**Folding camera quadcopter for the toy shelf**

**Who and why**
- Teenagers and parents want a first camera drone that goes in a coat pocket and survives clumsy landings.
- We mould small plastic toys. This fills our own presses with 200,000 aircraft a year.

**Goals**
- Folds by hand to no more than 145 x 90 x 60 mm, with nothing taken off.
- Flying mass of 110 g at most, battery included.
- 7 minutes of hover on a charge, and still able to climb at the end of it.
- 720p stills and a live view of 640 x 480 on a phone. The camera's view can be set from level to at least 40° down.

**Rough use**
- Indoors or in still, dry weather.
- A 10 N push on any arm at its rotor, downward or sideways, breaks nothing.
- The same goes for 4 N sideways at a landing foot.
- Propellers give way when they strike something, and a user can replace a damaged blade.
- Toy safety to EN 71.

**Must work with**
- Our 2.4 GHz handset, and phones over Wi-Fi.
- The 5 V USB Micro-B lead in the box. The battery comes out without tools and can't go in upside down.
- Our clip-on propeller guard, sold separately. Its tongue drops in from above at each arm's tip: 2 mm wide, 1.5 mm thick, 3 mm long.

**Cost and shop**
- Factory cost of US$ 11 without the handset.
- A mould may have one side core, no more.
- The final line works with hand screwdrivers and does no soldering.

---

**What has to be lifted, and what hits it**

At the 110 g limit each rotor carries 0.27 N in hover. The design comes out at an estimated 100 g: body 36, battery 21, four arms with motors 32, rotors 8, camera and legs 3. The hard load is not flight but handling. A 10 N push at a rotor, about 65 mm from its hinge, puts 0.65 N m into the root of an arm.

**Large, slow propellers**

Ideal hover power at 0.27 N is 0.93 W for a 110 mm propeller and 1.9 W for one of 55 mm, since it varies inversely with diameter. Small propellers straight on the motor would take the flight time with them, so the propellers are 110 mm.

A 7 x 20 mm coreless motor gives 0.85 mN m at 1.65 A, but the rotor needs about 2.9 mN m in hover. An 8-tooth pinion on a 40-tooth crown gear gives 0.85 x 5 x 0.9 = 3.8 mN m, and 5.2 at the 2.2 A limit. Full throttle takes about 4.5.

Brushless motors would need six transistors each, 24 in all. Brushed ones need one each, and the cost aim settles it.

Hover takes about 17 W. A 3.7 V, 650 mAh cell holds 2.4 Wh, which is 8.5 minutes, or 7.2 with 15% left in it.

**Four arms beside one short body**

The rotors stand 128 mm apart fore and aft, so the propeller circles miss each other by 18 mm. The arms are 67 mm long in front and 65 mm behind, from hinge to rotor. Laid end to end at one level, with their tips touching, they would need 67 + 65 + 2 x 10.7 = 153 mm between hinges. That is over the limit before any body is added.

The arms therefore fold past each other on two levels. The front pair sits 22 mm higher and swings 117° back. The rear pair swings 102° forward. The folded rear rotors top out at 28.3 mm above the ground, under the body's shoulder floor at 31.5 mm.

The high front arms need legs, which fold under them. The tail stands on two feet moulded on the belly.

**Hinges that let go**

Each arm ends in a hollow 7.2 mm trunnion trapped between two body mouldings, with no hinge pin. A plastic finger hanging from the top cover bears on a ramp of the root at each end of the swing. It lets go at about 40 mN m, or 0.6 N at the rotor, so a crash folds the arm. The rotor's own reaction torque is far smaller.

The hard stops are screw bosses on either side of each root. They save separate stops, but the neck bears on a rear boss along a line only 5.8 mm from the hinge axis. A 10 N sideways push thus becomes 10 x 65 / 5.8, about 110 N.

**The arm as a gearbox**

The arm is an ABS channel, open below, 9.6 mm wide with 1 mm walls. In the neck the side walls grow to 1.6 mm. At the neck's start a 10 N push down bends a section 7.5 mm deep: 530 N mm on about 38 mm³ gives 14 MPa. Toward the hinge the curve adds up to about 400 N mm of twist, which an open channel bears poorly: about 29 MPa of shear by the simple formula, where ABS yields at roughly 25. The stiff hub close by helps, but by how much isn't worked out. Unless that sum clears it, the neck needs thicker side walls, and then a test.

A thin cover closes the channel and carries the lower of two 1.5 x 4 x 2 mm ball bearings. A close spigot in the round gear housing lines it up with the upper one. Lift holds the gear against the upper bearing, so the 0.05 mm of end play stays below and the mesh doesn't wander.

The motor loses 1.3² x 0.54 = 0.9 W in hover. Air enters through vents in the arm's back and leaves through slots in the cover. A rubber pad wedges the can against its front stop and keeps it from turning.

A slotted ledge at the tip takes the guard's tongue. The slot is 2.1 mm wide at its floor and 3.5 mm deep.

**Blades that swing back**

Each rotor has two polypropylene blades on 3 mm posts, free to swing 96° each way. They give when they hit something, fold into line with the arm (the rear ones point past its tip), and straighten when spinning. A cap with two hooks holds them, and a fingernail frees it to change a blade.

**Body and battery**

The ABS chassis has a deck over the battery bay and a raised shoulder floor for the front arms. A belly cover, two top covers and a nose trim close it. The flight board lies on the deck; the video board lies in the nose.

The cell, its charge board and the USB Micro-B socket sit in a welded case that slides in from the tail and latches. The lid is 23.6 mm wide and the belly's guides are 22.5 mm apart, so an upside-down battery stops at the mouth. The power button lies 0.8 mm inside a guard ring.

**Camera tilt**

A servo would cost money and mass. The user tilts the camera by hand instead, on two 3 mm pins braked by rubber rings of 1 mm cord squeezed into 0.8 mm gaps. Stops set its range at 0 to 45°.

**Leads through the hinges**

Motor leads run along the arm and up through the hollow trunnion, where folding only twists them. The 5.6 mm bore passes their plug. Motor, lamp, link and camera plugs differ in poles or series, so one kind can't go in another's socket. The controller holds each motor to 2.2 A and stops all four after 0.2 s at that limit.

**Making 200,000**

Moulding suits the shells, arms, gears and blades at this volume. It asks for walls of about 1 mm, drafts of 0.6 to 1°, and 3° where the mould's halves slide shut on each other. The leg and the front arm covers need a side core for their pin holes, and the hub cap needs one for its barbs. The other moulds open straight.

Gears are acetal on nylon. The stainless rotor shaft is cold headed with its collar, and its knurls are rolled on. Foam and rubber pads are die cut. Motors, bearings, camera module, cell, plugs and 33 tapping screws are bought.

**Assembly and service**

1. Build each arm complete. Press the hub on with an anvil under the shaft's end, so that no force passes a bearing.
2. Screw the boards and camera to the chassis and fit the nose trim.
3. With the chassis on its back, seat the rear arms and screw on the belly.
4. Turn it over, plug in the leads and fit the rear cover.
5. Seat and plug in the front arms, fit the front cover, and slide in the battery.

For repair, the front cover comes off first, since the rear one has a tongue under it. The rear cover's screws are reached through the empty battery bay.

**Check against the brief**

- Folded size: met, 130 x 81 x 50 mm.
- Mass: 100 g estimated, to be weighed.
- 7 minutes: 7.2 estimated at 100 g, to be tested. Power grows with mass to the power 1.5, so at 110 g it would be only about 6.2. Above about 102 g, mass must come off or the cell must grow.
- Climb at the end of a charge: to be tested. About 30 g of lift a rotor at 3.5 V is 1.2 times the weight, and only 1.09 times at 110 g. This margin and the flight time's are the thinnest.
- Camera tilt: met, 45°. Pictures: the module is rated for them; the live link is to be tested.
- 10 N at a rotor: not yet shown. The rear hinge's collar is estimated at 28 MPa, and the stop bosses and the twisted neck are the weak spots. The neck fails its simple sum, so it needs a closer one or thicker side walls before the test; the bosses' bending under 110 N is still to be calculated.
- 4 N at a foot: to be tested; about 22 MPa at the root of the leg's lug.
- Blades that give way and can be replaced: met by the layout. EN 71: to be tested. Dry use is relied on, since the arms' vents are open.
- Battery out without tools and one way up only: met. USB Micro-B: met. Handset and phone links: to be tested.
- Guard: its tongue fits; its grip is to be tested. The slot is open outward and slightly loose, so it only locates the guard; what the clip holds on to must be settled from the guard's drawing.
- One side core a mould: met. No soldering on the final line: met, provided that the boards, the battery and the wired pair of lamps arrive ready soldered; the leads joined there plug in. Hand screwdrivers: met, if the arms with their pressed hubs and the welded camera and battery also arrive complete.
- Cost: not costed; quotes must be set against the US$ 11. Brushed motors, hand tilt and mostly straight-opening moulds serve it.

Two more points stay open. The crown gear's contact ratio is estimated at only 1.0 to 1.2, so its tooth heights need a tolerance sum, and wear needs a running test. The arm detents are always preloaded by 0.5 mm, and ABS will relax somewhat; if too little torque is left, the fingers must be thickened.

design.py (build123d, millimetres) builds the pieces and their assembly, and ends with product, the parts list, where each made piece names the folder of its shop programs. Its other words: bodies: what moves as one, the first standing still; joins: how the copies of a body hold; joints: a tree, each at 0 in the pose drawn; stops: copies that meet at the end of a range; couples: gears, screws, belts and cables; followers: pushed along until they touch; cables: drawn only; order: each copy with the way it comes from, and how far; show: about six seconds of the product at work; limbs: a latch, tab or flap that bends as part of its piece; yearly: how many are made in a year; spec: the ratings, loads, sizes and flows of such a product; drives: what moves each axis; tools: tool points with their payload; balances: it walks, flies, swims or balances. Part 1 of 3:

FILE: design.py
"""Folding toy quadcopter. The nose points to -y; left and right are as seen from the front."""
import functools
import math
from collections import namedtuple

from build123d import *


# ---- Mouldings and screws
WALL = 1.0
DRAFT = 1.0
LOW_DRAFT = 0.6  # ribs, bores and the chassis
SHUT_OFF = 3  # edges at which the mould's halves slide shut on each other
COVE = 0.5  # radius of the inside corners between walls
PLAY = 0.2
KNURL_PRESS = 0.02  # under a knurl, whose crests stand 0.1 proud on each side
RIB_PRESS, RIB_R, RIBS = 0.06, 0.3, 6  # crush ribs centre each bearing; its shoulder and the shaft keep it in
PINION_PRESS = 0.09  # across the flats of a hexagon bore, as tight as a round one of 0.95
SMALL, LARGE = 1.4, 1.7  # thread-forming screws
PILOT = {SMALL: 1.1, LARGE: 1.35}
PILOT_DEPTH = 5.6
CLEAR = {SMALL: 1.6, LARGE: 1.9}
BOSS = {SMALL: 3.2, LARGE: 3.6}
WELL = {SMALL: 2.9, LARGE: 3.6}
RIDGE_H, RIDGE_W = 0.3, 0.4  # energy director of an ultrasonic seam, as moulded; it melts flat

# ---- Arms. Their own frame: origin on the rotor axis in the plane of the rim, x toward the root, y to the side they fold to.
Arm = namedtuple("Arm", "name x y z sweep straight fold vents trunnion")
FRONT = Arm("front", 75, -64, 28.4, 28.5, 53, 117, 3, 1.7)
REAR = Arm("rear", 80, 64, 6.4, -12, 50.5, 102, 4, 3.2)
LEFT, RIGHT = -1, 1
CORNERS = [(FRONT, LEFT), (FRONT, RIGHT), (REAR, LEFT), (REAR, RIGHT)]
ARM_HALF = 4.8
ARM_TOP, ARM_RISE = 9.9, 0.072  # height of the back at the rotor, and its slope
ARM_EDGE = 0.5
NECK_R, NECK_ANGLE, NECK_WALL, NECK_LEAD = 17, 55, 1.6, 6  # the side walls thicken toward the root
ROOT_LOW, ROOT_TOP = 4.3, 11.8
KNEE, KNEE_RAMP = 3.2, 3.4  # the underside steps up just before the neck
CREASE, CREASE_SKEW, CREASE_RAMP = 3.2, 35, 3
TRUNNION_D, PIVOT_BORE, PIVOT_PLAY, POST_H = 7.2, 5.6, 0.15, 2.5  # hollow pivot, wide enough for the motor's plug
CAM_R, CAM_H, CAM_LEAD = 5.8, 1, 2.4  # lobe of the detent, and the cone over it that leads the finger on
DETENT_R, DETENT_W, DETENT_T, DETENT_ROOT_W, DETENT_ROOT_T = 4.8, 2, 1.1, 7, {"front": 1.7, "rear": 2}  # its finger
DETENT_RAMP, DETENT_PRELOAD = 40, 0.5  # the finger rides out 1 and lets go at about 40 mN m; a crash folds the arm
LEAD_SLOT = 2.2
STOP_ANGLE = {"front": (25, 35), "rear": (35, 35)}  # where the neck meets the screw bosses, open and folded
VENT_D, VENT_FIRST, VENT_PITCH, VENT_ROW, VENT_STAGGER = 2.6, 23.4, 4, 2.1, 0.4
POD_R, POD_SHOULDER, RING_R, POD_TOP, POD_DECK = 8.4, 10.6, 7.2, 14, 13.2
POD_SLOT_R, POD_SLOT_W, POD_SLOT_ARC = 5.5, 1.1, 75
POD_STEP, DECK_RING_R, DECK_RING_H = 0.2, (2.8, 3.7), 0.25  # crease under the bead, and the ring round the shaft
LEDGE_H, LEDGE_TIP, LEDGE_R = 5.3, 10.7, 6.5  # socket for a propeller guard
GUARD_SLOT, GUARD_FLOOR, GUARD_RIB_H = 2.2, 1.8, 9.4
BARREL_AT, BARREL_D, BARREL_TOP, TUBE_D, TUBE_H = 9, 2.9, 10.8, 4.6, 5.3
ARM_SCREW_X, ARM_SCREW_Z, SCREW_SEAT = 42, 3, 1.1
COVER_GAP, COVER_FIT = 0.12, 0.02  # along the arm, and at the spigot in the pod, which lines the two bearings up
GATE_FLAT = 0.6  # a flat on the cover's spigot keeps the gate's vestige off the pod's wall
OUTLETS, OUTLET_L, OUTLET_W = (12.4, 16, 19.6, 23.2, 29.8, 33.4), 4.8, 2.2  # the air from the vents leaves through the cover

# ---- Rotor drive
MOTOR_D, MOTOR_L, MOTOR_SHAFT, MOTOR_X, MOTOR_Z = 7, 20, 1, 8.3, 5
CRADLES, CRADLE_GAP = (9.1, 26.5), 3  # the rear cradle is open over the can, for the cooling air
RUBBER_L, RUBBER_W, RUBBER_T = 5, 4.6, 2  # a rubber pad of 70 Shore behind each motor
PAD_TILT, PAD_LEAD, PAD_Z = 8, 0.15, MOTOR_Z - 1.1  # its lower edge clears the can, which wedges it by up to 25%: 11 N on the front stop, 11 mN m of grip
MODULE, PINION_TEETH, CROWN_TEETH, PRESSURE_ANGLE, SHIFT, BACKLASH = 0.3, 8, 40, 20, 0.55, 0.09
RATIO = CROWN_TEETH / PINION_TEETH
PINION_TIP, PINION_ROOT, PINION_X, PINION_L = 1.62, 1, 4.4, 3.2
CROWN_IN, CROWN_OUT, CROWN_TIP, CROWN_ROOT, GEAR_HUB_D = 5.9, 6.85, 1.1, 1.75, 3.4  # tip and root: above the motor's axis
CROWN_BACK = MOTOR_Z + CROWN_ROOT + 1.1
SHAFT_D, SHAFT_LOW, SHAFT_TOP, SEAT_D, COLLAR_D, COLLAR_H = 1.5, 1.2, 18.8, 1.25, 2.2, 0.6  # the hub's seat passes the upper bearing with its knurl
JOURNAL_D = 1.48  # slides in the 1.5 bore of a 681XZZ
BEARING_D, BEARING_W, BEARING_LIP = 4, 2, 3.2  # 681XZZ
BEARING_Z = (WALL, POD_DECK - WALL - BEARING_W)
END_PLAY = 0.05  # all under the collar: the lift holds the gear against the upper bearing, where the mesh is true
COLLAR_Z = BEARING_Z[0] + BEARING_W + END_PLAY

# ---- Propellers
HUB_FOOT, HUB_BOSS_D, PLATE_Z, PLATE_T, CAP_T = 13.6, 3.6, 16.6, 1.1, 1.7
HUB_L, HUB_W, BLADE_PIVOT, BLADE_POST, EYE_T, EYE_D, EYE_L = 21, 7.4, 7, 3, 2.3, 6.6, 9
EYE_EDGE = 0.6
CAP_Z = PLATE_Z + PLATE_T + EYE_T + PLAY
BLADE_Z = CAP_Z - (EYE_T + PLAY) / 2
SPIGOT_D, SPIGOT_H = 2, 0.9  # the blade posts end in the cap
HOOK_X, HOOK_W, HOOK_T, HOOK_BARB, HOOK_Z = 2.3, 2.8, 0.95, 0.3, 14.95  # two hooks hold the cap; a fingernail lifts them to change a blade
HOOK_ROOM, CAP_SINK = 0.25, 0.12  # behind a hook as it passes its window, and under the cap, so that the barbs get past their ledge
PROP_R = 55
# Sections of a blade: distance from its pivot, half chord, pitch, camber, thickness, drop of the crown. At rest it sags in its pivot's play.
BLADE_ROWS = [(2, 7.4, 17, 0.4, 1.1, 0.35), (14, 7.6, 21, 0.6, 1.1, 0.3), (26, 6.6, 20, 0.6, 1.0, 0.25), (38, 5.6, 16, 0.5, 0.9, 0.1),
              (50, 4.6, 11, 0.35, 0.85, -0.35)]
BLADE_PLAN = [(4.1, -3.6), (11.5, -6.7, 5), (PROP_R - BLADE_PIVOT, -3.8, 1.2), (PROP_R - BLADE_PIVOT, 3.8, 1.2), (10, 6.6, 20), (4.1, 5.8, 2.5)]
PROP_ANGLE = (-46, 46, 53, 124)
BLADE_FOLD = 96  # each way, until the blade meets the hub or its cap
BLADE_SWING = ((0, 0), (0, 0), (-4, -1), (7, -3))

# ---- Legs
LEG_HINGE = (-2, 2, -4)  # in the arm's frame
LEG_W, LEG_T, LEG_WALL, LEG_LEAN, LEG_FOLD = 7.4, 4.8, 1.1, 17, 73.5
LEG_TOE, LEG_HEEL, LEG_SHIN, LEG_TOE_R = 9.8, 2, 4.6, 1
LUG_R, LUG_HALF, PIN_D, PIN_L, PIN_HOLE = 2.2, 1.15, 1.5, 5, 1.6
# Detent: a rib on each side of the lug spreads the leg's cheeks by 0.35, with 7 N. It lets go at about 100 N mm:
#   11 N upward or 4 N of drag at the toe
CATCH_X, CATCH_Z, CATCH_H, CATCH_RAMP, CATCH_PRELOAD = (1.7, 3.4), 1.9, 0.5, 50, 0.15  # from the pin
LEG_GAP = LEG_T / 2 - LEG_WALL

# ---- Body
BELLY_Z, BELLY_WALL = 5.9, 1.1
BAY_FLOOR = BELLY_Z + BELLY_WALL
SPLIT_Z = REAR.z + ROOT_LOW - PLAY
DECK_LOW = REAR.z + ROOT_TOP + PLAY
DECK_Z = DECK_LOW + WALL
FLOOR_Z = FRONT.z + ROOT_LOW - PLAY
FLOOR_LOW = FLOOR_Z - WALL
SOCKET_Z = FRONT.z + ROOT_TOP + PLAY
TUB_HALF, TUB_FRONT, TAIL_Y, STEP_Y, BAY_HALF = 13.6, -34.5, 55.6, -12.6, 12.3  # the lower hull
# Sections of the roof: y, half width and height of the spine, half width and rise of the crest, slope of the shoulder
ROOF_ROWS = [(-72, 13.5, 42.6, 15.1, 0.8, 0.38), (-47, 13.2, 45.4, 14.4, 0.65, 0.35), (-21, 13.1, 46.4, 14, 0.5, 0.36), (4, 12.8, 45.5, 13.6, 0.35, 0.7),
             (30, 12.3, 42.7, 12.9, 0.25, 0.85), (56, 11.8, 38.9, 12.3, 0.2, 0.8)]
ROOF_CROWN, ROOF_HALF, OVER_ROOF = 0.35, 27, 48  # walls and bosses are drawn up to the last, and cut by the roof
# Plans are lists of corners (x, y) or (x, y, radius), of the right half only
NOSE_Y, NOSE_CORNER, CHEEK_CORNER, SHOULDER = -70.4, (14.4, -70.1), (22.9, -57.6), (25.5, -23.4)
WAIST, SEAM, SEAM_GAP = (18.2, STEP_Y), (13.8, -21.3), 0.2
TONGUE_Z = ROOF_ROWS[2][2] - WALL - 0.05
BROW_Z, BEVEL_ANGLE, BROW_LIP, BROW_ANGLE = 41.3, 28, 0.8, 45
FRONT_PLAN = [(0, NOSE_Y), NOSE_CORNER, CHEEK_CORNER, (*SHOULDER, 1.5), WAIST]
BACK_PLAN = [(WAIST[0] + 0.2, -30), (16.9, 40.2, 1.5), (10, 41.6, 1.5), (8.4, 54.2, 1.3)]
LUG_X = 23.5
LUG_PLAN = [(16, 26.5), (LUG_X, 40.5, 2), (LUG_X, TAIL_Y, 3)]
LUG_TOP, LUG_EDGE, LUG_CREST = 25.5, 22.8, 18.7
EYE_TOP, EYE_HALF = DECK_LOW + REAR.trunnion - PLAY, 3  # collar of the rear hinge
WELLS, WELL_TOP = [(-7.5, 35), (7.5, 35)], 34  # screws of the rear cover
STEP_EDGE = [(STEP_Y + 0.3, DECK_Z), (STEP_Y + 0.3 - (FLOOR_Z - DECK_Z) * math.tan(math.radians(SHUT_OFF)), FLOOR_Z)]  # from deck to shoulders
SKIRT_Y, SKIRT_TOP = STEP_Y + 0.5, 43.4  # where the rear cover's skirt begins, under the shoulders
BELLY_SCREWS = [(-8.8, -28.5), (8.8, -28.5)]
BELLY_CHAMFER = 2
FOOT_X, FOOT_Y, FOOT_L = 10, 42, 11

# ---- Nose
TRIM_HALF, TRIM_FOOT, TRIM_BULGE, TRIM_BACK = 14.6, -65.6, 0.7, -63.8
TRIM_RIM = CHEEK_CORNER[1] - 0.2
GROOVES, GROOVE_H, GROOVE_PITCH, GROOVE_DEPTH = 4, 0.85, 1.8, 0.6  # ribs thick enough to fill
FRAME_W, FRAME_H = 0.9, 0.25
LAMP, LAMP_FACE, LAMP_EDGE, LAMP_TOP, LAMP_CUP = (18.6, 36), -63.5, 21.9, 39.2, 4.9
LED_D, LED_FLANGE, LED_Y = 3, 3.8, -58.2  # T-1 lamp
TAB_W = 4

# ---- Camera
TILT_Y, TILT_Z, TILT = -50.5, 21.3, 45
CAM_HALF, CAM_LOW, CAM_HIGH, CAM_FACE, CAM_BACK, CAM_CORNER = 9.3, -6.7, 5.9, 6.5, -4.5, 2.2  # from the tilt axis
BEZEL_T, WINDOW_HALF, WINDOW_LOW, WINDOW_HIGH, LENS_Z, LENS_D = 1.2, 6.8, -4.6, 3.8, -0.6, 6.8
CAM_WALL, CAM_PIN_D, CAM_PIN_END, RING_CORD, CORNER_PAD = 1.1, 3, 11.7, 1, 0.7
CHIN_Y, CHIN_Z, CHIN_HALF, CHEEK_IN, CHEEK_R = -62.4, 27.3, 13.3, 10.1, 3.3
BRACKET_SCREWS = [(0, -60.2), (-9, -37), (9, -37)]

# ---- Boards, plugs and battery
BOARD_T, BOARD_CORNER = 0.8, 1
FLIGHT_Z, FLIGHT_HALF, FLIGHT_FRONT, FLIGHT_BACK = DECK_Z + 3, 11.5, -32, 30
FLIGHT_SCREWS = [(-8.8, -14), (8.8, -14), (-8.8, 15), (8.8, 15)]
VIDEO_Z, VIDEO_HALF, VIDEO_FRONT, VIDEO_BACK = FLOOR_Z + 2.4, 13, -63, -40
VIDEO_SCREWS = [(-10.6, -53), (10.6, -53)]
Series = namedtuple("Series", "pitch ends width height mated")  # a socket is as long as its poles and its ends
PICOBLADE, SH = Series(1.25, 1.75, 3.2, 4.2, 5.7), Series(1, 2, 2.9, 4.25, 6.3)  # Molex PicoBlade and JST SH, upright
MOTOR_SOCKETS = [(-8.3, -29), (8.3, -29), (-8.3, 27), (8.3, 27)]
LAMP_SOCKET = (3.6, -17.6)
AERIAL, AERIAL_D, AERIAL_RISE, AERIAL_L = (-2.6, 20), 0.7, 9, 31  # a quarter wave at 2.4 GHz
AERIAL_JACK, VIDEO_AERIAL, FILM = (-4.5, -47.9), (-17, -48.5), (5, 15, 0.3)
LINK_SOCKET, FEED_SOCKET, CAMERA_SOCKET = (-7, -22.2), (-8, -42.8), (8, -42.8)
BAROMETER, PAD_W, PAD_T, PAD_WINDOW = (-7, 3.4), 6.4, 2, 3.2
BUTTON, BUTTON_D, STEM_D, STEM_TIP_D, SWITCH_H, SWITCH_TRAVEL = (0, -26.5), 6, 2.9, 1.9, 1.5, 0.25
BUTTON_GAP, BUTTON_OVER, BUTTON_PROUD = 0.35, 0.3, 0.8  # free way to the switch, and from its click to the stem's stop under the deck
BUTTON_TRAVEL = BUTTON_GAP + SWITCH_TRAVEL
GUARD_D, GUARD_H = 9, 1.6  # a ring round the button, on which the folded drone stands
FLIGHT_PROPS = [(-6.2, -30.8), (6.2, -30.8), (0, 28.6)]  # take the push on the plugs
PACK_HALF, PACK_LOW, PACK_TOP, PACK_FRONT, PACK_BACK, PACK_WALL = 11.2, BAY_FLOOR + PLAY, DECK_LOW - PLAY, -20, 59.6, 0.9
RAIL_HALF, GUIDES = 11.8, (-10, 14, 33, TAIL_Y - 1)  # the lid is wider than the belly's guides, so the pack goes in one way up only
RUNNER_X, RUNNER_H = 9.2, 0.15  # on lid and belly, they take up the tail's play
CELL, CELL_Y = (20, 45, 8), -3.6
CHARGE_Z, CHARGE_HALF, CHARGE_FRONT, CHARGE_BACK = 9.8, 10.1, -18.9, -5.2
CHARGE_PEGS, CHARGE_LAMP = [(-8.3, -7.4), (8.3, -7.4)], (-4.4, -8)
CELL_LEADS = [(4.6, -7.8), (1.8, -7.8), (-1, -7.8)]  # plus, minus, thermistor
POWER_X, POWER_W, POWER_H, POWER_L, POWER_PITCH, PLUG_T = 6, 8, 4, 6, 2.5, 3.6  # blade connector
USB_X, USB_W, USB_H, USB_L = -5.3, 7.5, 2.6, 5.6  # USB Micro-B
LATCH_ROOT, LATCH_BARB, LATCH_TIP, LATCH_W, LATCH_T, BARB_W, BARB_H, LATCH_OPEN = 43, 53.5, 57.7, 13, 1.2, 6, 0.9, 5.6
LATCH_PLAY, THUMB_Z = 0.25, 3.8  # behind the barb; the thumb pad frees it at 4 to 5 N


# ---------------------------------------------------------------- Features
def lean(height, draft=DRAFT):
    return abs(height) * math.tan(math.radians(draft))


def polar(r, angle, centre=(0, 0)):
    return (centre[0] + r * math.cos(math.radians(angle)), centre[1] + r * math.sin(math.radians(angle)))


def both_sides(half):
    """A symmetric outline from its right half, which runs from front to back."""
    return [*half, *((-p[0], *p[1:]) for p in reversed(half) if p[0])]


def oblong(x0, x1, y0, y1, *radius):
    x0, x1 = sorted((x0, x1))
    y0, y1 = sorted((y0, y1))
    return [(x0, y0, *radius), (x1, y0, *radius), (x1, y1, *radius), (x0, y1, *radius)]


def outline(points, inset=0.0):
    """A face from corners (x, y) or (x, y, radius), moved inward by inset."""
    if sum(p[0] * q[1] - q[0] * p[1] for p, q in zip(points, [*points[1:], points[0]])) < 0:
        points = points[::-1]
    spots, corners = [Vector(*p[:2]) for p in points], []
    for before, here, after in zip([spots[-1], *spots], spots, [*spots[1:], spots[0]]):
        a, b = (Vector(0, 0, 1).cross(way.normalized()) for way in (here - before, after - here))
        corners.append((here + (a + b) * (inset / (1 + a.dot(b))), math.copysign(1, a.cross(b).Z)))
    face = Face(Wire.make_polygon([c for c, _ in corners]))
    for point, (corner, convex) in zip(points, corners):
        if len(point) > 2:
            face = face.fillet_2d(max(point[2] - inset * convex, 0.15), [face.vertices().sort_by_distance(corner)[0]])
    return face


def slab(points, z0, z1, draft=0.0, inset=0.0, mode=Mode.ADD, on=Plane.XY):
    """Extrudes an outline from z0 to z1; its walls lean in by the draft."""
    start = on.offset(z0) * outline(points, inset)
    if draft:
        return loft([start, on.offset(z1) * outline(points, inset + lean(z1 - z0, draft))], ruled=True, mode=mode)
    return extrude(start, abs(z1 - z0), dir=on.z_dir * math.copysign(1, z1 - z0), mode=mode)


def post(at, z0, z1, d, draft=DRAFT, mode=Mode.ADD, on=Plane.XY):
    """A round boss or bore with its root at z0 and the diameter d at z1."""
    place = Plane(on.from_local_coords((*at, z0)), on.x_dir, on.z_dir * math.copysign(1, z1 - z0))
    height = abs(z1 - z0)
    add(Solid.make_cone(d / 2 + lean(height, draft), d / 2, height, place) if draft else Solid.make_cylinder(d / 2, height, place), mode=mode)


def hole(at, z0, z1, d, on=Plane.XY):
    post(at, z0, z1, d, 0, Mode.SUBTRACT, on)


def lead_in(at, z, way, d, size=0.3, on=Plane.XY):
    """Chamfers the mouth of a bore that runs from z in the direction way."""
    post(at, z, z + way * size, d, 45, Mode.SUBTRACT, on)


def bearing_seat(z, depth):
    """For a 681XZZ: a loose bore with narrow ribs that crush, so the wall round it isn't overstretched."""
    with BuildSketch(Plane.XY.offset(z), mode=Mode.PRIVATE) as bore:
        Circle(BEARING_D / 2 + 0.05)
        with PolarLocations((BEARING_D - RIB_PRESS) / 2 + RIB_R, RIBS):
            Circle(RIB_R, mode=Mode.SUBTRACT)
    extrude(bore.sketch, depth, mode=Mode.SUBTRACT)
    lead_in((0, 0), z, math.copysign(1, depth), BEARING_D - 2 * RIB_PRESS, 0.35)


def pilot(at, z, depth, screw):
    hole(at, z, z + depth, PILOT[screw])
    lead_in(at, z, math.copysign(1, depth), PILOT[screw], 0.2)


def turned(points, mode=Mode.ADD):
    """Revolves a profile of (radius, z) about z."""
    return revolve(Plane.XZ * outline(points), Axis.Z, mode=mode)


def pivot_post(at, z):
    """The post on which an arm's root turns."""
    post(at, z, z + POST_H - 0.4, PIVOT_BORE - PIVOT_PLAY, 0)
    post(at, z + POST_H - 0.4, z + POST_H, PIVOT_BORE - PIVOT_PLAY - 0.8, 45)
    hole(at, z + 0.2, z + POST_H, PIVOT_BORE - PIVOT_PLAY - 2.4)


def detent_finger(arm, side, root):
    """A tapered leaf that hangs from a top cover beside the arm's root; its tip bears on a ramp of the lobe and keeps the arm on its stop."""
    x, y = pivot(arm, RIGHT)
    foot = arm.z + ROOT_LOW
    sections = []
    for z, width, thickness in ((foot + 0.2, DETENT_W - 0.04, DETENT_T - 0.04), (foot + CAM_H + CAM_LEAD / 2, DETENT_W, DETENT_T), (root, DETENT_ROOT_W, DETENT_ROOT_T[arm.name])):
        face = x - DETENT_R + lean(z - foot, LOW_DRAFT)
        sections.append(Plane.XY.offset(z) * outline(oblong(side * (face - thickness), side * face, y - width / 2, y + width / 2)))
    loft(sections, ruled=True)


def edges_at(part, z, keep=lambda middle: True):
    """The edges that lie level at the height z, and whose middle is to be kept."""
    return [e for e in part.edges() if all(abs((e @ t).Z - z) < 0.001 for t in (0, 0.5, 1)) and keep(e @ 0.5)]


def ceiling_edges(room):
    """The edges of all its faces that look upward."""
    return list(dict.fromkeys(e for face in room.faces() if face.normal_at().Z > 0.5 for e in face.edges()))


def weld_ridge(points, z, way, inset, on=Plane.XY):
    """An energy director that runs round an outline, its middle at inset."""
    with BuildPart() as ridge:
        slab(points, z, z + way * RIDGE_H, 30, inset - RIDGE_W / 2, on=on)
        slab(points, z, z + way * RIDGE_H, -30, inset + RIDGE_W / 2, Mode.SUBTRACT, on)
    add(ridge.part)


SIDE = Plane.XZ  # x, z; its own z runs toward -y
END = Plane.YZ  # y, z; its own z is x


# ---------------------------------------------------------------- Where the arms stand
def hand(arm, side):
    """1 for the arms whose rotors turn anticlockwise; the others are their mirror images."""
    return side if arm.y > 0 else -side


def arm_place(arm, side):
    return Location((side * arm.x, arm.y, arm.z), (0, 0, arm.sweep if side == LEFT else 180 - arm.sweep))


def on_neck(arm, angle, out=0.0):
    """A point of the curved neck, out from its centre line."""
    return polar(NECK_R + out, angle - 90, (arm.straight, NECK_R))


def on_arm(arm, side, x, y, z=0.0):
    return (arm_place(arm, side) * Location((x, y * hand(arm, side), z))).position


def arm_way(arm, side, x, y, z=0.0):
    return (on_arm(arm, side, x, y, z) - on_arm(arm, side, 0, 0)).normalized()


def pivot(arm, side):
    return tuple(on_arm(arm, side, *on_neck(arm, NECK_ANGLE)))[:2]


def beside_neck(arm, side, folded, angle, gap):
    """A point beside the edge of the neck that leads into the open or the folded position."""
    point = on_arm(arm, side, *on_neck(arm, angle, (ARM_HALF + gap) * (-1 if folded else 1)))
    centre = Vector(*pivot(arm, side), point.Z)
    return tuple(centre + (point - centre).rotate(Axis.Z, -hand(arm, side) * arm.fold * folded))[:2]


def stop_bosses(arm):
    """Two screw bosses flank each root and are its hard stops."""
    return [beside_neck(arm, side, folded, STOP_ANGLE[arm.name][folded], BOSS[LARGE] / 2 - 0.04) for side in (LEFT, RIGHT) for folded in (0, 1)]


# ---------------------------------------------------------------- Arms
def arm_plan(arm, half, narrower=0.0):
    neck = half - narrower
    with BuildSketch() as plan:
        with BuildLine():
            flank = [(0, half), *([(arm.straight - NECK_LEAD, half)] if narrower else []), (arm.straight, neck)]
            Polyline(*reversed(flank), *((x, -y) for x, y in flank))
            for out in (neck, -neck):
                ThreePointArc(*(on_neck(arm, NECK_ANGLE * k / 2, out) for k in range(3)))
            ThreePointArc(on_neck(arm, NECK_ANGLE, neck), polar(neck, NECK_ANGLE, on_neck(arm, NECK_ANGLE)), on_neck(arm, NECK_ANGLE, -neck))
        make_face()
    return plan.face()


def arm_rim(arm, lift=0.0):
    """The arm's underside from the side: level, then a ramp up to the root."""
    knee = arm.straight - KNEE - lift / 2
    return [(-30, lift), (knee, lift), (knee + KNEE_RAMP, ROOT_LOW + lift), (95, ROOT_LOW + lift)]


def under_arm(arm, mode=Mode.ADD, lift=0.0):
    slab([*arm_rim(arm, lift), (95, -30), (-30, -30)], -40, 40, mode=mode, on=SIDE)


@functools.cache
def arm_beam(arm, inset=0.0):
    """The arm's channel as a solid, or the room in it."""
    low, high = -1, 15
    with BuildPart() as beam:
        loft([Plane.XY.offset(z) * arm_plan(arm, ARM_HALF - inset - math.copysign(lean(z), z), inset * (NECK_WALL / WALL - 1)) for z in (low, high)], ruled=True)
        slab([(-1, ARM_TOP - ARM_RISE - inset), (80, ARM_TOP + 80 * ARM_RISE - inset), (80, 20), (-1, 20)], -30, 30, mode=Mode.SUBTRACT, on=SIDE)
        if not inset:
            fillet([e for e in beam.faces().sort_by(Axis.Z)[-1].edges() if e.center().X > 1], ARM_EDGE)
        crease = arm.straight - CREASE
        knee, start = ARM_TOP + crease * ARM_RISE - inset, -0.3 * inset
        fall = (knee + inset - ROOT_TOP) / CREASE_RAMP
        skew = Plane(origin=(crease, 0, 0), x_dir=(*polar(1, CREASE_SKEW), 0), z_dir=(*polar(1, CREASE_SKEW - 90), 0))
        slab([(start - 6, knee + 6 * fall), (start + CREASE_RAMP, ROOT_TOP - inset), (40, ROOT_TOP - inset), (40, 20), (start - 6, 20)], -30, 30,
             mode=Mode.SUBTRACT, on=skew)
        if inset == WALL:
            fillet([e for e in ceiling_edges(beam) if e.center().X > 1], COVE)
    return beam.part


def pod(inset=0.0, mode=Mode.ADD):
    """The round gear housing at the arm's tip, or the room in it."""
    r = POD_R - inset
    if inset:
        shoulder, ceiling = POD_SHOULDER - 0.4 * inset, POD_DECK - inset
        turned([(0, -1), (r + lean(1), -1), (r - lean(shoulder), shoulder, COVE), (RING_R - inset - 0.3, ceiling, COVE), (0, ceiling)], mode)
    else:
        bead = r - lean(POD_SHOULDER) - POD_STEP
        turned([(0, 0), (r, 0), (bead + POD_STEP, POD_SHOULDER), (bead, POD_SHOULDER), (bead - 0.1, POD_SHOULDER + 1.1, 1), (RING_R, POD_SHOULDER + 1.9, 1),
                (RING_R - 0.05, POD_TOP, 0.35), (RING_R - WALL, POD_TOP, 0.3), (RING_R - WALL - 0.05, POD_DECK), (0, POD_DECK)], mode)


def barrels():
    return [(0, -BARREL_AT), (0, BARREL_AT)]


def barrel_notch(at, mode=Mode.ADD):
    """The window in the pod's wall, in which a tube of the cover stands."""
    post(at, 0, TUBE_H, TUBE_D + 0.1, SHUT_OFF, mode)


def motor_room():
    """The cradles of arm and cover centre the can."""
    hole((0, MOTOR_Z), MOTOR_X, MOTOR_X + MOTOR_L, MOTOR_D, END)


def pad_place():
    """The rubber pad leans toward the can; its own z runs toward its seat."""
    return Location((MOTOR_X + MOTOR_L + PAD_LEAD, 0, PAD_Z), (0, -PAD_TILT, 0)) * Pos(0, 0, RUBBER_W / 2) * END.location


def detent_lobe(arm):
    """The land over which the finger rides, with a ramp down to the hub for the open and for the folded arm."""
    root, first = on_neck(arm, NECK_ANGLE), -abs(arm.sweep)
    ramp = lambda r, angle, way: polar(way * (DETENT_W / 2 + (r - DETENT_R - DETENT_PRELOAD) / math.tan(math.radians(DETENT_RAMP))), angle + 90,
                                       polar(r, angle, root))
    with BuildPart() as lobe:
        post(root, ROOT_LOW, ROOT_LOW + CAM_H, 2 * CAM_R, 0)
        post(root, ROOT_LOW + CAM_H, ROOT_LOW + CAM_H + CAM_LEAD, 2 * (CAM_R - lean(CAM_LEAD, 32)), 32)
        slab([root, ramp(4, first, 1), ramp(8, first, 1), polar(12, first + arm.fold / 2, root), ramp(8, first + arm.fold, -1), ramp(4, first + arm.fold, -1)],
             ROOT_LOW, ROOT_TOP, mode=Mode.INTERSECT)
    return lobe.part


@functools.cache
def arm_shell(arm):
    root, inner = on_neck(arm, NECK_ANGLE), ARM_HALF - WALL / 2
    back = lambda x: ARM_TOP + x * ARM_RISE - WALL / 2
    with BuildPart() as shell:
        add(arm_beam(arm))
        under_arm(arm, Mode.SUBTRACT)
        hole((0, 0), 0, POD_TOP, 2 * RING_R)
        pod()
        # Guard socket: a ledge with an upright slot
        flank = math.acos((POD_R - 0.1 - LEDGE_R) / (LEDGE_TIP - LEDGE_R))
        slab([(-(POD_R - 0.1) / math.cos(flank), 0, LEDGE_R), *(polar(POD_R - 0.1, 180 + way * math.degrees(flank)) for way in (1, -1))], 0, LEDGE_H, DRAFT)
        if arm is FRONT:
            slab([(-LEDGE_TIP + 0.5, LEDGE_H), (-POD_R + 0.6, LEDGE_H), (-POD_R + 0.6, GUARD_RIB_H), (-LEDGE_TIP + 0.6, GUARD_RIB_H, 0.8)],
                 -GUARD_SLOT / 2 - 0.1, -GUARD_SLOT / 2 - 1.2, on=SIDE)
        slab(oblong(-LEDGE_TIP - 1, -POD_R - 0.7, -GUARD_SLOT / 2, GUARD_SLOT / 2), LEDGE_H, GUARD_FLOOR, DRAFT, mode=Mode.SUBTRACT)
        add(detent_lobe(arm))
        pod(WALL, Mode.SUBTRACT)
        add(arm_beam(arm, WALL) & Solid.make_box(80, 60, 30, Plane((3, -30, -5))), mode=Mode.SUBTRACT)
        # Screw barrels, over notches for the cover's tubes
        for at in barrels():
            barrel_notch(at, Mode.SUBTRACT)
            post(at, TUBE_H, BARREL_TOP - 0.4, BARREL_D)
            post(at, BARREL_TOP - 0.4, BARREL_TOP, BARREL_D - 0.8, 45)
            pilot(at, TUBE_H, 4.5, SMALL)
        post((ARM_SCREW_X, 0), back(ARM_SCREW_X), ARM_SCREW_Z, BOSS[SMALL])
        pilot((ARM_SCREW_X, 0), ARM_SCREW_Z, 7, SMALL)
        # Seat of the upper bearing, 681XZZ
        post((0, 0), POD_DECK - WALL / 2, BEARING_Z[1], BEARING_D + 2 * WALL)
        bearing_seat(BEARING_Z[1], BEARING_W)
        hole((0, 0), BEARING_Z[1], POD_TOP, BEARING_LIP)
        post((0, 0), POD_DECK, POD_DECK + DECK_RING_H, 2 * DECK_RING_R[1], 20)
        hole((0, 0), POD_DECK - 0.15, POD_TOP, 2 * DECK_RING_R[0])
        with BuildSketch(Plane.XY.offset(POD_SHOULDER)):
            for start in (30, 150, 270):
                SlotArc(Edge.make_circle(POD_SLOT_R, start_angle=start - 7, end_angle=start - 7 + POD_SLOT_ARC), POD_SLOT_W - 0.1)
        extrude(amount=POD_DECK - POD_SHOULDER, mode=Mode.SUBTRACT)
        # Motor cradles, the front stop round the pinion with its lead-in, and the rubber pad's seat
        front, rear = CRADLES
        slab(oblong(MOTOR_X - WALL, front + 0.55, -inner, inner), back(MOTOR_X - WALL), MOTOR_Z + 1, LOW_DRAFT)
        hole((0, MOTOR_Z), MOTOR_X - WALL - 0.1, MOTOR_X, 2 * PINION_TIP + 0.6, END)
        for way in (-1, 1):
            slab(oblong(rear - 0.55, rear + 0.55, way * CRADLE_GAP / 2, way * inner), back(rear), MOTOR_Z + 1, LOW_DRAFT)
        low, high = ((pad_place() * Pos(0, way * RUBBER_W / 2, RUBBER_T)).position for way in (-1, 1))
        slab([(low.X, low.Z), (low.X + 0.9, low.Z), (low.X + 1, back(high.X)), (high.X - 0.04, back(high.X)), (high.X, high.Z)], -inner, inner, on=SIDE)
        motor_room()
        slab([(MOTOR_X - 0.35, MOTOR_Z + 1), (MOTOR_X, MOTOR_Z + 1), (MOTOR_X, MOTOR_Z + 1.6)], -MOTOR_D / 2 + 0.1, MOTOR_D / 2 - 0.1, mode=Mode.SUBTRACT, on=SIDE)
        with BuildSketch(Plane.XY.offset(MOTOR_Z + 2)):
            with Locations([(VENT_FIRST - k * VENT_PITCH + row * VENT_STAGGER, row * VENT_ROW) for k in range(arm.vents) for row in (-1, 1)]):
                Circle(VENT_D / 2)
        extrude(amount=POD_TOP, mode=Mode.SUBTRACT)
        # Root: hub and trunnion. The plug goes up the bore, and its leads are laid in the slot from below.
        top = ROOT_TOP + arm.trunnion
        post(root, ROOT_TOP - WALL / 2, ROOT_LOW, 2 * inner - 0.4)
        post(root, ROOT_TOP, top - 0.3, TRUNNION_D, 0)
        post(root, top - 0.3, top, TRUNNION_D - 0.6, 45)
        post(root, ROOT_LOW, top, PIVOT_BORE - 2 * lean(top - ROOT_LOW, LOW_DRAFT), LOW_DRAFT, Mode.SUBTRACT)
        lead_in(root, ROOT_LOW, 1, PIVOT_BORE)
        along_neck = Plane(origin=(*root, 0), x_dir=(*polar(1, NECK_ANGLE + 172), 0), z_dir=(0, 0, 1))
        slab(oblong(0, ARM_HALF + 0.9, -LEAD_SLOT / 2, LEAD_SLOT / 2), ROOT_LOW, ROOT_TOP - WALL - 0.2, DRAFT, mode=Mode.SUBTRACT, on=along_neck)
    return shell.part


def leg_catch():
    """The two ribs of the leg's detent, about its pin. Their lower ramps hold the leg down, and their inner flanks hold it folded."""
    (x0, x1), crest, slope = CATCH_X, LUG_HALF + CATCH_H, math.tan(math.radians(CATCH_RAMP))
    ramp = lambda y: (y, CATCH_Z + (y - LEG_GAP - CATCH_PRELOAD) / slope)
    with BuildPart() as catch:
        slab(both_sides([ramp(LUG_HALF - 0.1), ramp(crest + 0.1), (crest + 0.1, -LEG_HINGE[2])]), x0, x1, on=END)
        slab([(x, way * y) for way in (1, -1) for x, y in ((x0, LUG_HALF), (x0 + CATCH_H, crest), (x1 - 0.3, crest), (x1, LUG_HALF))[::way]],
             -LEG_HINGE[2], 0, LOW_DRAFT, mode=Mode.INTERSECT)
    return catch.part


@functools.cache
def arm_cover(arm):
    half, root = ARM_HALF - WALL - COVER_GAP, on_neck(arm, NECK_ANGLE)
    with BuildPart() as cover:
        add(arm_plan_solid(arm, half))
        under_arm(arm, Mode.INTERSECT, WALL)
        under_arm(arm, Mode.SUBTRACT)
        hole(root, 0, ROOT_TOP, 2 * ARM_HALF - WALL)
        spigot = POD_R - WALL - COVER_FIT
        turned([(0, 0), (spigot, 0), (spigot - lean(WALL - 0.3), WALL - 0.3), (spigot - 0.3, WALL), (0, WALL)])
        slab(oblong(-POD_R, GATE_FLAT - spigot, -POD_R, POD_R), 0, WALL, mode=Mode.SUBTRACT)
        with BuildSketch(), Locations([(x, 0) for x in OUTLETS]):
            SlotOverall(OUTLET_L, OUTLET_W, rotation=90)
        extrude(amount=WALL, mode=Mode.SUBTRACT)
        for at, top in [*((at, TUBE_H) for at in barrels()), ((ARM_SCREW_X, 0), ARM_SCREW_Z)]:
            post(at, 0, top, TUBE_D)
            post(at, 0, top - SCREW_SEAT, WELL[SMALL] - 0.1, mode=Mode.SUBTRACT)
            hole(at, 0, top, CLEAR[SMALL])
        # Seat of the lower bearing, 681XZZ
        post((0, 0), WALL, BEARING_Z[0] + BEARING_W, BEARING_D + 2 * WALL, 0)
        bearing_seat(BEARING_Z[0] + BEARING_W, -BEARING_W)
        hole((0, 0), BEARING_Z[0] - 0.15, BEARING_Z[0], BEARING_LIP)
        for x in CRADLES:
            slab(oblong(x - 0.6, x + 0.6, -half + 0.1, half - 0.1), WALL, MOTOR_Z - 1.6)
        motor_room()
        if arm is FRONT:
            x, y, z = LEG_HINGE
            nose = x + CATCH_X[1] + 0.1
            lug = [(x - LUG_R - 0.15, 0), (x - LUG_R, z - LUG_R, 2), (x + LUG_R, z - LUG_R, 2), (nose, z + CATCH_Z - 0.6), (nose + 0.05, 0)]
            slab(lug, -y - LEG_T / 2, -y + LEG_T / 2, on=SIDE)
            for way in (-1, 1):
                wedge = [(y + way * (LUG_HALF + 0.04), 0), (y + way * (LUG_HALF - 0.04), -7), (y + way * 4, -7), (y + way * 4, 0)]
                slab(wedge, x - 4, x + 4, mode=Mode.SUBTRACT, on=END)
            add(leg_catch().moved(Location(LEG_HINGE)))
            hole((x, z), -y - LEG_T, -y + LEG_T, PIN_D - KNURL_PRESS, SIDE)
    return cover.part


def arm_plan_solid(arm, half):
    """The cover's outline, drafted from the ramp's foot so that it clears the arm's walls."""
    return Solid.make_loft([(Plane.XY.offset(z) * arm_plan(arm, half - lean(z), NECK_WALL - WALL)).outer_wire() for z in (0, ROOT_LOW + 2 * WALL)], ruled=True)


def handed(part, way):
    with BuildPart() as piece:
        add(part)
        if way < 0:
            mirror(about=Plane.XZ, mode=Mode.REPLACE)
    return piece.part


def make_front_arm_left():
    return handed(arm_shell(FRONT), hand(FRONT, LEFT))


def make_front_arm_right():
    return handed(arm_shell(FRONT), hand(FRONT, RIGHT))


def make_rear_arm_left():
    return handed(arm_shell(REAR), hand(REAR, LEFT))


def make_rear_arm_right():
    return handed(arm_shell(REAR), hand(REAR, RIGHT))


def make_front_arm_cover_left():
    return handed(arm_cover(FRONT), hand(FRONT, LEFT))


def make_front_arm_cover_right():
    return handed(arm_cover(FRONT), hand(FRONT, RIGHT))


def make_rear_arm_cover_left():
    return handed(arm_cover(REAR), hand(REAR, LEFT))


def make_rear_arm_cover_right():
    return handed(arm_cover(REAR), hand(REAR, RIGHT))


def leg_flank():
    """The leg from the side: square shoulder, heel, toe, shin, and the step that meets the catch."""
    half, floor, top = LEG_W / 2, -FRONT.z - LEG_HINGE[2], -LEG_HINGE[2] - 0.02
    on_edge = lambda x, z: (x, (z - x * math.sin(math.radians(LEG_LEAN))) / math.cos(math.radians(LEG_LEAN)))
    upright = lambda x, z: tuple(Vector(x, z).rotate(Axis.Z, -LEG_LEAN))[:2]
    return [on_edge(-half, top), (*on_edge(-half, floor + LEG_HEEL), 0.5), (*upright(LEG_TOE, floor - 0.26), LEG_TOE_R), (*on_edge(half, floor + LEG_SHIN), 2),
            on_edge(half, CATCH_Z), upright(CATCH_X[0] - 0.1, CATCH_Z), upright(0.6, top - 0.1), upright(0, top)]


def leg_channel(mode=Mode.ADD):
    """The room between the cheeks, and their notches, into which the catch drops when the leg is folded."""
    slab(oblong(-LEG_GAP, LEG_GAP, leg_flank()[3][1], 10), LEG_W / 2, LEG_WALL - LEG_W / 2, LOW_DRAFT, mode=mode, on=END)
    root, high, low = CATCH_Z - 1.1, -CATCH_X[0] - 0.1, -CATCH_X[1] - 0.1
    slab([(LEG_W / 2, high), (root, high - 0.04, 0.78), (root, low + 0.04, 0.78), (LEG_W / 2, low)], -LEG_T, LEG_T, mode=mode, on=SIDE)


def make_leg():
    """A channel that hangs along -z from its pin, open toward +x; its square shoulder stops on the arm cover."""
    half, taper = LEG_W / 2, lean(LEG_W, LOW_DRAFT)
    with BuildPart() as leg:
        slab(leg_flank(), -LEG_T, LEG_T, on=SIDE)
        slab([(-half, -LEG_T / 2 + taper, 0.9), (half, -LEG_T / 2), (half, LEG_T / 2), (-half, LEG_T / 2 - taper, 0.9)], -30, 10, mode=Mode.INTERSECT)
        leg_channel(Mode.SUBTRACT)
        hole((0, 0), -LEG_T, LEG_T, PIN_HOLE, SIDE)
    return leg.part


def leg_place(side):
    x, y, z = LEG_HINGE
    return arm_place(FRONT, side) * Location((x, y * hand(FRONT, side), z), (0, -LEG_LEAN, 0))


RUBBER_PLAN = oblong(-RUBBER_L / 2, RUBBER_L / 2, -RUBBER_W / 2, RUBBER_W / 2, 0.5)


def make_rubber_pad():
    with BuildPart() as pad:
        slab(RUBBER_PLAN, 0, RUBBER_T)
    return pad.part


# ---------------------------------------------------------------- Gears and shaft
BASE_R = MODULE * PINION_TEETH / 2 * math.cos(math.radians(PRESSURE_ANGLE))


def tooth_angle(r):
    """Half the angle that a pinion tooth fills at the radius r."""
    involute = lambda a: math.tan(a) - a
    alpha = math.radians(PRESSURE_ANGLE)
    return (math.pi / 2 + 2 * SHIFT * math.tan(alpha)) / PINION_TEETH + involute(alpha) - involute(math.acos(min(BASE_R / r, 1)))


def make_pinion():
    radii = [BASE_R + (PINION_TIP - BASE_R) * k / 3 for k in range(4)]
    with BuildPart() as pinion:
        with BuildSketch():
            with BuildLine():
                for tooth in range(PINION_TEETH):
                    spot = lambda r, way, n=tooth: polar(r, 360 * n / PINION_TEETH + way * math.degrees(tooth_angle(r)))
                    for way in (-1, 1):
                        Line(spot(PINION_ROOT, way), spot(BASE_R, way))
                        Spline([spot(r, way) for r in radii])
                    Line(spot(PINION_TIP, -1), spot(PINION_TIP, 1))
                    Line(spot(PINION_ROOT, 1), spot(PINION_ROOT, -1, tooth + 1))
            make_face()
            RegularPolygon((MOTOR_SHAFT - PINION_PRESS) / 2, 6, major_radius=False, mode=Mode.SUBTRACT)
        extrude(amount=PINION_L)
        lead_in((0, 0), PINION_L, -1, MOTOR_SHAFT - 2 * PINION_PRESS, 0.2)
    return pinion.part


def crown_gap(r):
    """At each radius the crown gear is a rack whose pressure angle suits the pinion's rolling circle there."""
    rolling = r / RATIO
    slope = math.tan(math.acos(BASE_R / rolling))
    flank = lambda h: (rolling * tooth_angle(rolling) + BACKLASH / 2 + (rolling - h) * slope, MOTOR_Z + h)
    return END.offset(r) * outline(both_sides([flank(CROWN_TIP - 0.05), flank(PINION_TIP - 0.05), (0.11, MOTOR_Z + CROWN_ROOT)]))


def make_crown_gear():
    foot, top, web = COLLAR_Z + COLLAR_H, BEARING_Z[1], CROWN_BACK - 0.9
    hub, bore = GEAR_HUB_D / 2, (SHAFT_D - KNURL_PRESS) / 2
    with BuildPart() as gear:
        turned([(bore + 0.2, foot), (hub - 0.1, foot), (hub, web), (CROWN_IN, web), (CROWN_IN, MOTOR_Z + CROWN_TIP), (CROWN_OUT, MOTOR_Z + CROWN_TIP),
                (CROWN_OUT, CROWN_BACK),
                (hub, CROWN_BACK), (hub - 0.05, top - 0.7), (COLLAR_D / 2, top), (bore, top), (bore, foot + 0.2)])
        gap = loft([crown_gap(r) for r in (CROWN_IN - 0.05, (CROWN_IN + CROWN_OUT) / 2, CROWN_OUT + 0.02)], ruled=True, mode=Mode.PRIVATE)
        with PolarLocations(0, CROWN_TEETH):
            add(gap, mode=Mode.SUBTRACT)
    return gear.part


def shaft_profile():
    r, journal, seat, collar = SHAFT_D / 2, JOURNAL_D / 2, SEAT_D / 2, COLLAR_D / 2
    return [(0, SHAFT_LOW), (journal - 0.2, SHAFT_LOW), (journal, SHAFT_LOW + 0.2), (journal, COLLAR_Z), (collar, COLLAR_Z), (collar, COLLAR_Z + COLLAR_H),
            (r, COLLAR_Z + COLLAR_H), (r, BEARING_Z[1] - 0.7), (journal, BEARING_Z[1] - 0.5),
            (journal, HUB_FOOT - 0.2), (seat, HUB_FOOT), (seat, SHAFT_TOP - 0.2), (seat - 0.2, SHAFT_TOP), (0, SHAFT_TOP)]


def make_rotor_shaft():
    with BuildPart() as shaft:
        turned(shaft_profile())
    return shaft.part


# ---------------------------------------------------------------- Propellers
BLADE_POSTS = [(-BLADE_PIVOT, 0), (BLADE_PIVOT, 0)]


def make_hub():
    seat = CAP_Z - CAP_SINK
    with BuildPart() as hub:
        with BuildSketch(Plane.XY.offset(PLATE_Z)):
            SlotOverall(HUB_L, HUB_W)
        extrude(amount=PLATE_T)
        fillet(hub.edges().group_by(Axis.Z)[0], 0.4)
        post((0, 0), PLATE_Z, HUB_FOOT, HUB_BOSS_D)
        post((0, 0), PLATE_Z + PLATE_T, seat, HUB_BOSS_D)
        # Ledge and windows for the cap's hooks, between two ribs
        ledge, half = HOOK_X - 0.05, HOOK_W / 2 + 0.15
        slab(oblong(-ledge, ledge, -half, half), PLATE_Z, HOOK_Z)
        for way in (-1, 1):
            slab([(-BLADE_PIVOT, PLATE_Z), (-HOOK_X - 1, PLATE_Z - 1.1), (HOOK_X + 1, PLATE_Z - 1.1), (BLADE_PIVOT, PLATE_Z)], way * half, way * (half + 0.9),
                 on=SIDE)
            slab(oblong(way * ledge, way * (HOOK_X + HOOK_T + HOOK_BARB + HOOK_ROOM), -half, half), PLATE_Z, CAP_Z, mode=Mode.SUBTRACT)
        for at in BLADE_POSTS:
            post(at, PLATE_Z + PLATE_T, seat, BLADE_POST, 0)
            post(at, seat, seat + SPIGOT_H - 0.1, SPIGOT_D, 0)
            hole(at, PLATE_Z, seat - 0.8, BLADE_POST - 1.8)
        hole((0, 0), HUB_FOOT, SHAFT_TOP, SEAT_D - KNURL_PRESS)
        lead_in((0, 0), HUB_FOOT, 1, SEAT_D - KNURL_PRESS, 0.2)
    return hub.part

def make_hub_cap():
    catch, barb = HOOK_Z - 0.03, HOOK_X - 0.05 - HOOK_BARB
    hook = [(HOOK_X, CAP_Z), (HOOK_X, catch), (barb, catch), (barb, catch - 0.3), (HOOK_X + 0.1, catch - 1.1), (HOOK_X + HOOK_T, catch - 1.1),
            (HOOK_X + HOOK_T + 0.1, CAP_Z)]
    with BuildPart() as cap:
        with BuildSketch(Plane.XY.offset(CAP_Z)):
            SlotOverall(HUB_L, HUB_W)
        extrude(amount=CAP_T, taper=2)
        fillet(cap.edges().group_by(Axis.Z)[-1], 0.5)
        for at in BLADE_POSTS:
            hole(at, CAP_Z, CAP_Z + SPIGOT_H, SPIGOT_D + 0.04)
            lead_in(at, CAP_Z, 1, SPIGOT_D + 0.04, 0.2)
        for way in (-1, 1):
            slab([(way * x, z) for x, z in hook], -HOOK_W / 2, HOOK_W / 2, on=SIDE)
    return cap.part


def camber_line(row, lift=0.0):
    """Trailing edge, crown and leading edge of a blade section."""
    x, half, pitch, camber, _, droop = row
    rise = half * math.tan(math.radians(pitch))
    return [(x, -half, lift / 2 - rise - camber - droop), (x, 0, lift - droop), (x, half, lift / 2 + rise - camber - droop)]


@functools.cache
def blade():
    sections = []
    for row in BLADE_ROWS:
        upper, lower = camber_line(row, row[4] / 2), camber_line(row, -row[4] / 2)
        sections.append(Face(Wire([Edge.make_three_point_arc(*upper), Edge.make_line(upper[2], lower[2]), Edge.make_three_point_arc(*lower[::-1]),
                                   Edge.make_line(lower[0], upper[0])])))
    with BuildPart() as eye:
        with BuildSketch(Plane.XY.offset(-EYE_T / 2)), Locations(((EYE_L - EYE_D / 2) / 2, 0)):
            SlotOverall(EYE_L + EYE_D / 2, EYE_D)
        extrude(amount=EYE_T)
        fillet(eye.edges().group_by(Axis.Z)[-1], EYE_EDGE)
    with BuildPart() as part:
        loft(sections)
        slab(BLADE_PLAN, -6, 6, mode=Mode.INTERSECT)
        add(eye.part)
        hole((0, 0), -EYE_T, EYE_T, BLADE_POST + PLAY)
    return part.part


def make_blade_ccw():
    return handed(blade(), 1)


def make_blade_cw():
    return handed(blade(), -1)


def prop_place(k):
    arm, side = CORNERS[k]
    return Location((side * arm.x, arm.y, arm.z), (0, 0, PROP_ANGLE[k]))


def blade_place(k, n):
    return prop_place(k) * Rot(0, 0, 180 * n) * Location((BLADE_PIVOT, 0, BLADE_Z), (0, 0, BLADE_SWING[k][n]))


# ---------------------------------------------------------------- Top covers
@functools.cache
def roof(inset=0.0):
    """All that lies under the faceted roof: a crowned spine, a crest on each side, and sloping shoulders."""
    sections = []
    for y, spine, z, crest, rise, slope in ROOF_ROWS:
        z -= inset * 1.03
        right = [(spine, y, z), (crest - 0.3 * inset, y, z + rise * (1 - inset) - 0.1 * inset),
                 (ROOF_HALF, y, z + rise - slope * (ROOF_HALF - crest) - inset * (math.hypot(1, slope) - 1)), (ROOF_HALF, y, 0)]
        left = [(-x, y, h) for x, _, h in reversed(right)]
        sections.append(Face(Wire([*Wire.make_polygon(right + left, close=False).edges(),
                                   Edge.make_three_point_arc(left[-1], (0, y, z + ROOF_CROWN), right[0])])))
    with BuildPart() as solid:
        loft(sections)
    return solid.part


def seam_plan(gap):
    """All that lies behind the cross seam."""
    way = (Vector(WAIST) - Vector(SEAM)).normalized()
    far = Vector(WAIST) + way * 8
    return both_sides([(SEAM[0] - 0.6 * gap, SEAM[1] + gap), (far.X - gap * 2.2, far.Y), (40, far.Y), (40, 80)])


@functools.cache
def front_skin(inset=0.0):
    low = FLOOR_Z - inset
    with BuildPart() as skin:
        slab(both_sides([*FRONT_PLAN[:-1], tuple(Vector(WAIST) * 1.6 - Vector(SHOULDER) * 0.6)[:2]]), low, OVER_ROOF, DRAFT, inset - lean(inset))
        add(roof(inset), mode=Mode.INTERSECT)
        for side in (LEFT, RIGHT):  # bevels over the lamps
            a, b = (Vector(side * x, y, BROW_Z) for x, y in (NOSE_CORNER, CHEEK_CORNER))
            out = (b - a).cross(Vector(0, 0, side)).normalized()
            normal = out * math.cos(math.radians(BEVEL_ANGLE)) + Vector(0, 0, math.sin(math.radians(BEVEL_ANGLE)))
            split(bisect_by=Plane(a - normal * (inset + 0.1), z_dir=normal), keep=Keep.BOTTOM)
        normal = Vector(0, -math.cos(math.radians(BROW_ANGLE)), math.sin(math.radians(BROW_ANGLE)))  # chamfer over the grille
        split(bisect_by=Plane(Vector(0, NOSE_Y, BROW_Z + BROW_LIP) - normal * inset, z_dir=normal), keep=Keep.BOTTOM)
    return skin.part


def front_openings(mode=Mode.ADD):
    """The openings in the front cover's skirt, for the nose trim and the two arms."""
    slab(oblong(-30, 30, -100, CHEEK_CORNER[1] - 0.1), BROW_Z, FLOOR_Z - 1, -SHUT_OFF, mode=mode)
    for side in (LEFT, RIGHT):
        x, y = pivot(FRONT, side)
        ahead, behind = (beside_neck(FRONT, side, folded, angle, 0.5) for folded, angle in ((0, 12), (1, 28)))
        out = beside_neck(FRONT, side, 0, -12, 1.6)
        slab([ahead, out, (side * 32, -9), (behind[0] + side * 3.5, behind[1] + 6), behind, (x - side, y)], SOCKET_Z, FLOOR_Z - 1, -SHUT_OFF, 0.15, mode)


def behind_seam(draft=LOW_DRAFT, mode=Mode.ADD):
    slab(seam_plan(0), OVER_ROOF, FLOOR_Z - 2, draft, mode=mode)


def skirt_ends(mode=Mode.ADD):
    """Between the last boss and the seam, the skirt thickens toward the roof."""
    along = (Vector(WAIST) - Vector(SHOULDER)).normalized()
    corners = [Vector(WAIST) + along * u + Vector(-along.Y, along.X) * v for u, v in oblong(-3.8, 3, 0, WALL + 0.03)]
    for side in (LEFT, RIGHT):
        slab([(side * p.X, p.Y) for p in corners], FLOOR_Z, OVER_ROOF, -SHUT_OFF, mode=mode)


def roof_boss(at, z):
    """A screw boss that hangs from the roof, cored all the way up."""
    post(at, OVER_ROOF, z, BOSS[LARGE])
    pilot(at, z, PILOT_DEPTH, LARGE)
    post(at, z + PILOT_DEPTH, OVER_ROOF, 0.95, mode=Mode.SUBTRACT)


def make_front_cover():
    with BuildPart() as inside:
        for at in stop_bosses(FRONT):
            roof_boss(at, FLOOR_Z)
        for side in (LEFT, RIGHT):  # slotted ring sockets for the trunnions
            x, y = pivot(FRONT, side)
            post((x, y), OVER_ROOF, SOCKET_Z, TRUNNION_D + PLAY + 2 * WALL)
            post((x, y), SOCKET_Z, OVER_ROOF, TRUNNION_D + PLAY - 0.25, mode=Mode.SUBTRACT)
            lead_in((x, y), SOCKET_Z, 1, TRUNNION_D + PLAY, 0.2)
            slab(oblong(x - side * 2, x - side * 6, y - 5, y + 2.6), SOCKET_Z, OVER_ROOF, LOW_DRAFT, mode=Mode.SUBTRACT)
            detent_finger(FRONT, side, 46.5)
        skirt_ends()
        add(front_skin(WALL / 2), mode=Mode.INTERSECT)
    with BuildPart() as cover:
        add(front_skin())
        add(front_skin(WALL), mode=Mode.SUBTRACT)
        front_openings(Mode.SUBTRACT)
        add(inside.part)
        behind_seam(mode=Mode.SUBTRACT)
    return cover.part


def rear_lugs(inset=0.0):
    with BuildPart() as lugs:
        slab(both_sides(LUG_PLAN), DECK_Z - inset, LUG_TOP + 1, DRAFT, inset - lean(inset))
        half = [(30, 10), (30, LUG_TOP - (LUG_TOP - LUG_EDGE) * (30 - LUG_CREST) / (LUG_PLAN[1][0] - LUG_CREST)), (LUG_CREST, LUG_TOP)]
        slab(both_sides(half), -20, -60, inset=inset, mode=Mode.INTERSECT, on=SIDE)
    return lugs.part


@functools.cache
def rear_skin(inset=0.0):
    with BuildPart() as skin:
        slab(both_sides(BACK_PLAN), DECK_Z - inset, OVER_ROOF, DRAFT, inset - lean(inset))
        add(roof(inset), mode=Mode.INTERSECT)
        add(rear_lugs(inset))
    return skin.part


def rear_room():
    """The room in the rear cover, with coves between its roof, its walls and the returns that close the waist."""
    waist, hip, step, tail = BACK_PLAN
    with BuildPart() as lugs:
        add(rear_lugs(WALL))
        fillet(ceiling_edges(lugs), COVE)
    with BuildPart() as room:
        slab(both_sides([waist, hip[:2], step, tail[:2]]), DECK_LOW, OVER_ROOF, DRAFT, WALL - lean(WALL))
        add(roof(WALL), mode=Mode.INTERSECT)
        for side in (LEFT, RIGHT):
            slab(oblong(side * (BAY_HALF + 0.2), side * 20, STEP_Y, STEP_Y + 1.8), OVER_ROOF, DECK_LOW, LOW_DRAFT, mode=Mode.SUBTRACT)
        walls = [e for face in room.faces() if abs(face.normal_at().Z) < 0.5 for e in face.edges() if e.center().Y > STEP_Y + 1]
        corners = [e for e in dict.fromkeys(walls) if abs((e % 0.5).Z) > 0.9 and (abs(e.center().X) > TUB_HALF or e.center().Y > tail[1] - 2)]
        fillet([e for e in ceiling_edges(room) if e in walls] + corners, COVE)
        add(lugs.part)
    return room.part


def under_shoulder(mode=Mode.ADD):
    """Ahead of the waist only the rear cover's roof goes on. The skirt's front corners lean back on a tapered chamfer"""
    sections = []
    for z in (DECK_LOW, SKIRT_TOP):
        face, corner = SKIRT_Y - lean(z - DECK_LOW, LOW_DRAFT), WAIST[0] - 0.3 - lean(z - DECK_LOW)
        chamfer = 0.15 + lean(SKIRT_TOP - z, SHUT_OFF) - lean(SKIRT_TOP - z, LOW_DRAFT)
        sections.append(Plane.XY.offset(z) * outline(both_sides([(40, -50), (40, face + chamfer), (corner, face + chamfer), (corner - 0.6 * chamfer, face)])))
    loft(sections, ruled=True, mode=mode)


def eye_notches(mode=Mode.ADD):
    """The collars of the rear hinges stand flush in the cover's skirt."""
    for side in (LEFT, RIGHT):
        x, y = pivot(REAR, side)
        slab(oblong(x, side * 30, y - EYE_HALF - 0.15, y + EYE_HALF + 0.15), DECK_Z - 1, EYE_TOP + 0.1, DRAFT, mode=mode)


def make_rear_cover():
    with BuildPart() as inside:
        for at in WELLS:
            roof_boss(at, WELL_TOP)
        add(rear_skin(WALL / 2), mode=Mode.INTERSECT)
    with BuildPart() as cover:
        add(rear_skin())
        add(rear_room(), mode=Mode.SUBTRACT)
        add(inside.part)
        under_shoulder(Mode.SUBTRACT)
        eye_notches(Mode.SUBTRACT)
        for side in (LEFT, RIGHT):
            detent_finger(REAR, side, LUG_TOP - WALL / 2)
        slab(seam_plan(SEAM_GAP), 0, OVER_ROOF, mode=Mode.INTERSECT)
        y, z = SEAM[1], TONGUE_Z  # a tongue goes under the front cover
        slab([(y - 2.5, z - WALL + 0.3), (y - 2, z - WALL), (y + 1.6, z - WALL), (y + 1.6, z + 0.7), (y + SEAM_GAP, z + 0.7), (y + SEAM_GAP, z), (y - 2.5, z)],
             -9, 9, on=END)
    return cover.part


# ---------------------------------------------------------------- Chassis and belly
FLOOR_PLAN = [(0, TRIM_FOOT - 0.3), (TRIM_HALF - 0.3, TRIM_FOOT + 0.3), (TRIM_HALF + 0.9, -62), (LAMP_EDGE - 0.3, -62, 1), CHEEK_CORNER, (*SHOULDER, 1.5),
              (WAIST[0] + 0.2, STEP_Y - 0.3)]
DECK_PLAN = [(WAIST[0] - 0.2, STEP_Y + 0.3), (17.2, 28.9), *LUG_PLAN[1:]]
TUB_PLAN = both_sides([(TUB_HALF, TUB_FRONT, 2.5), (TUB_HALF, TAIL_Y)])
DECK_VENTS = [(9.5, -10.5, -0.5), (9.5, 2, 11.5), (9.5, 18.5, 26.5), (7, 41, 52)]  # air from the belly's slots to the flight board: half width, from, to
CAMERA_HOLE = oblong(-3.8, 3.8, -39.6, TUB_FRONT - 1, 0.8)
VIDEO_VENT = oblong(-6, 6, -53, -42.5, 2)
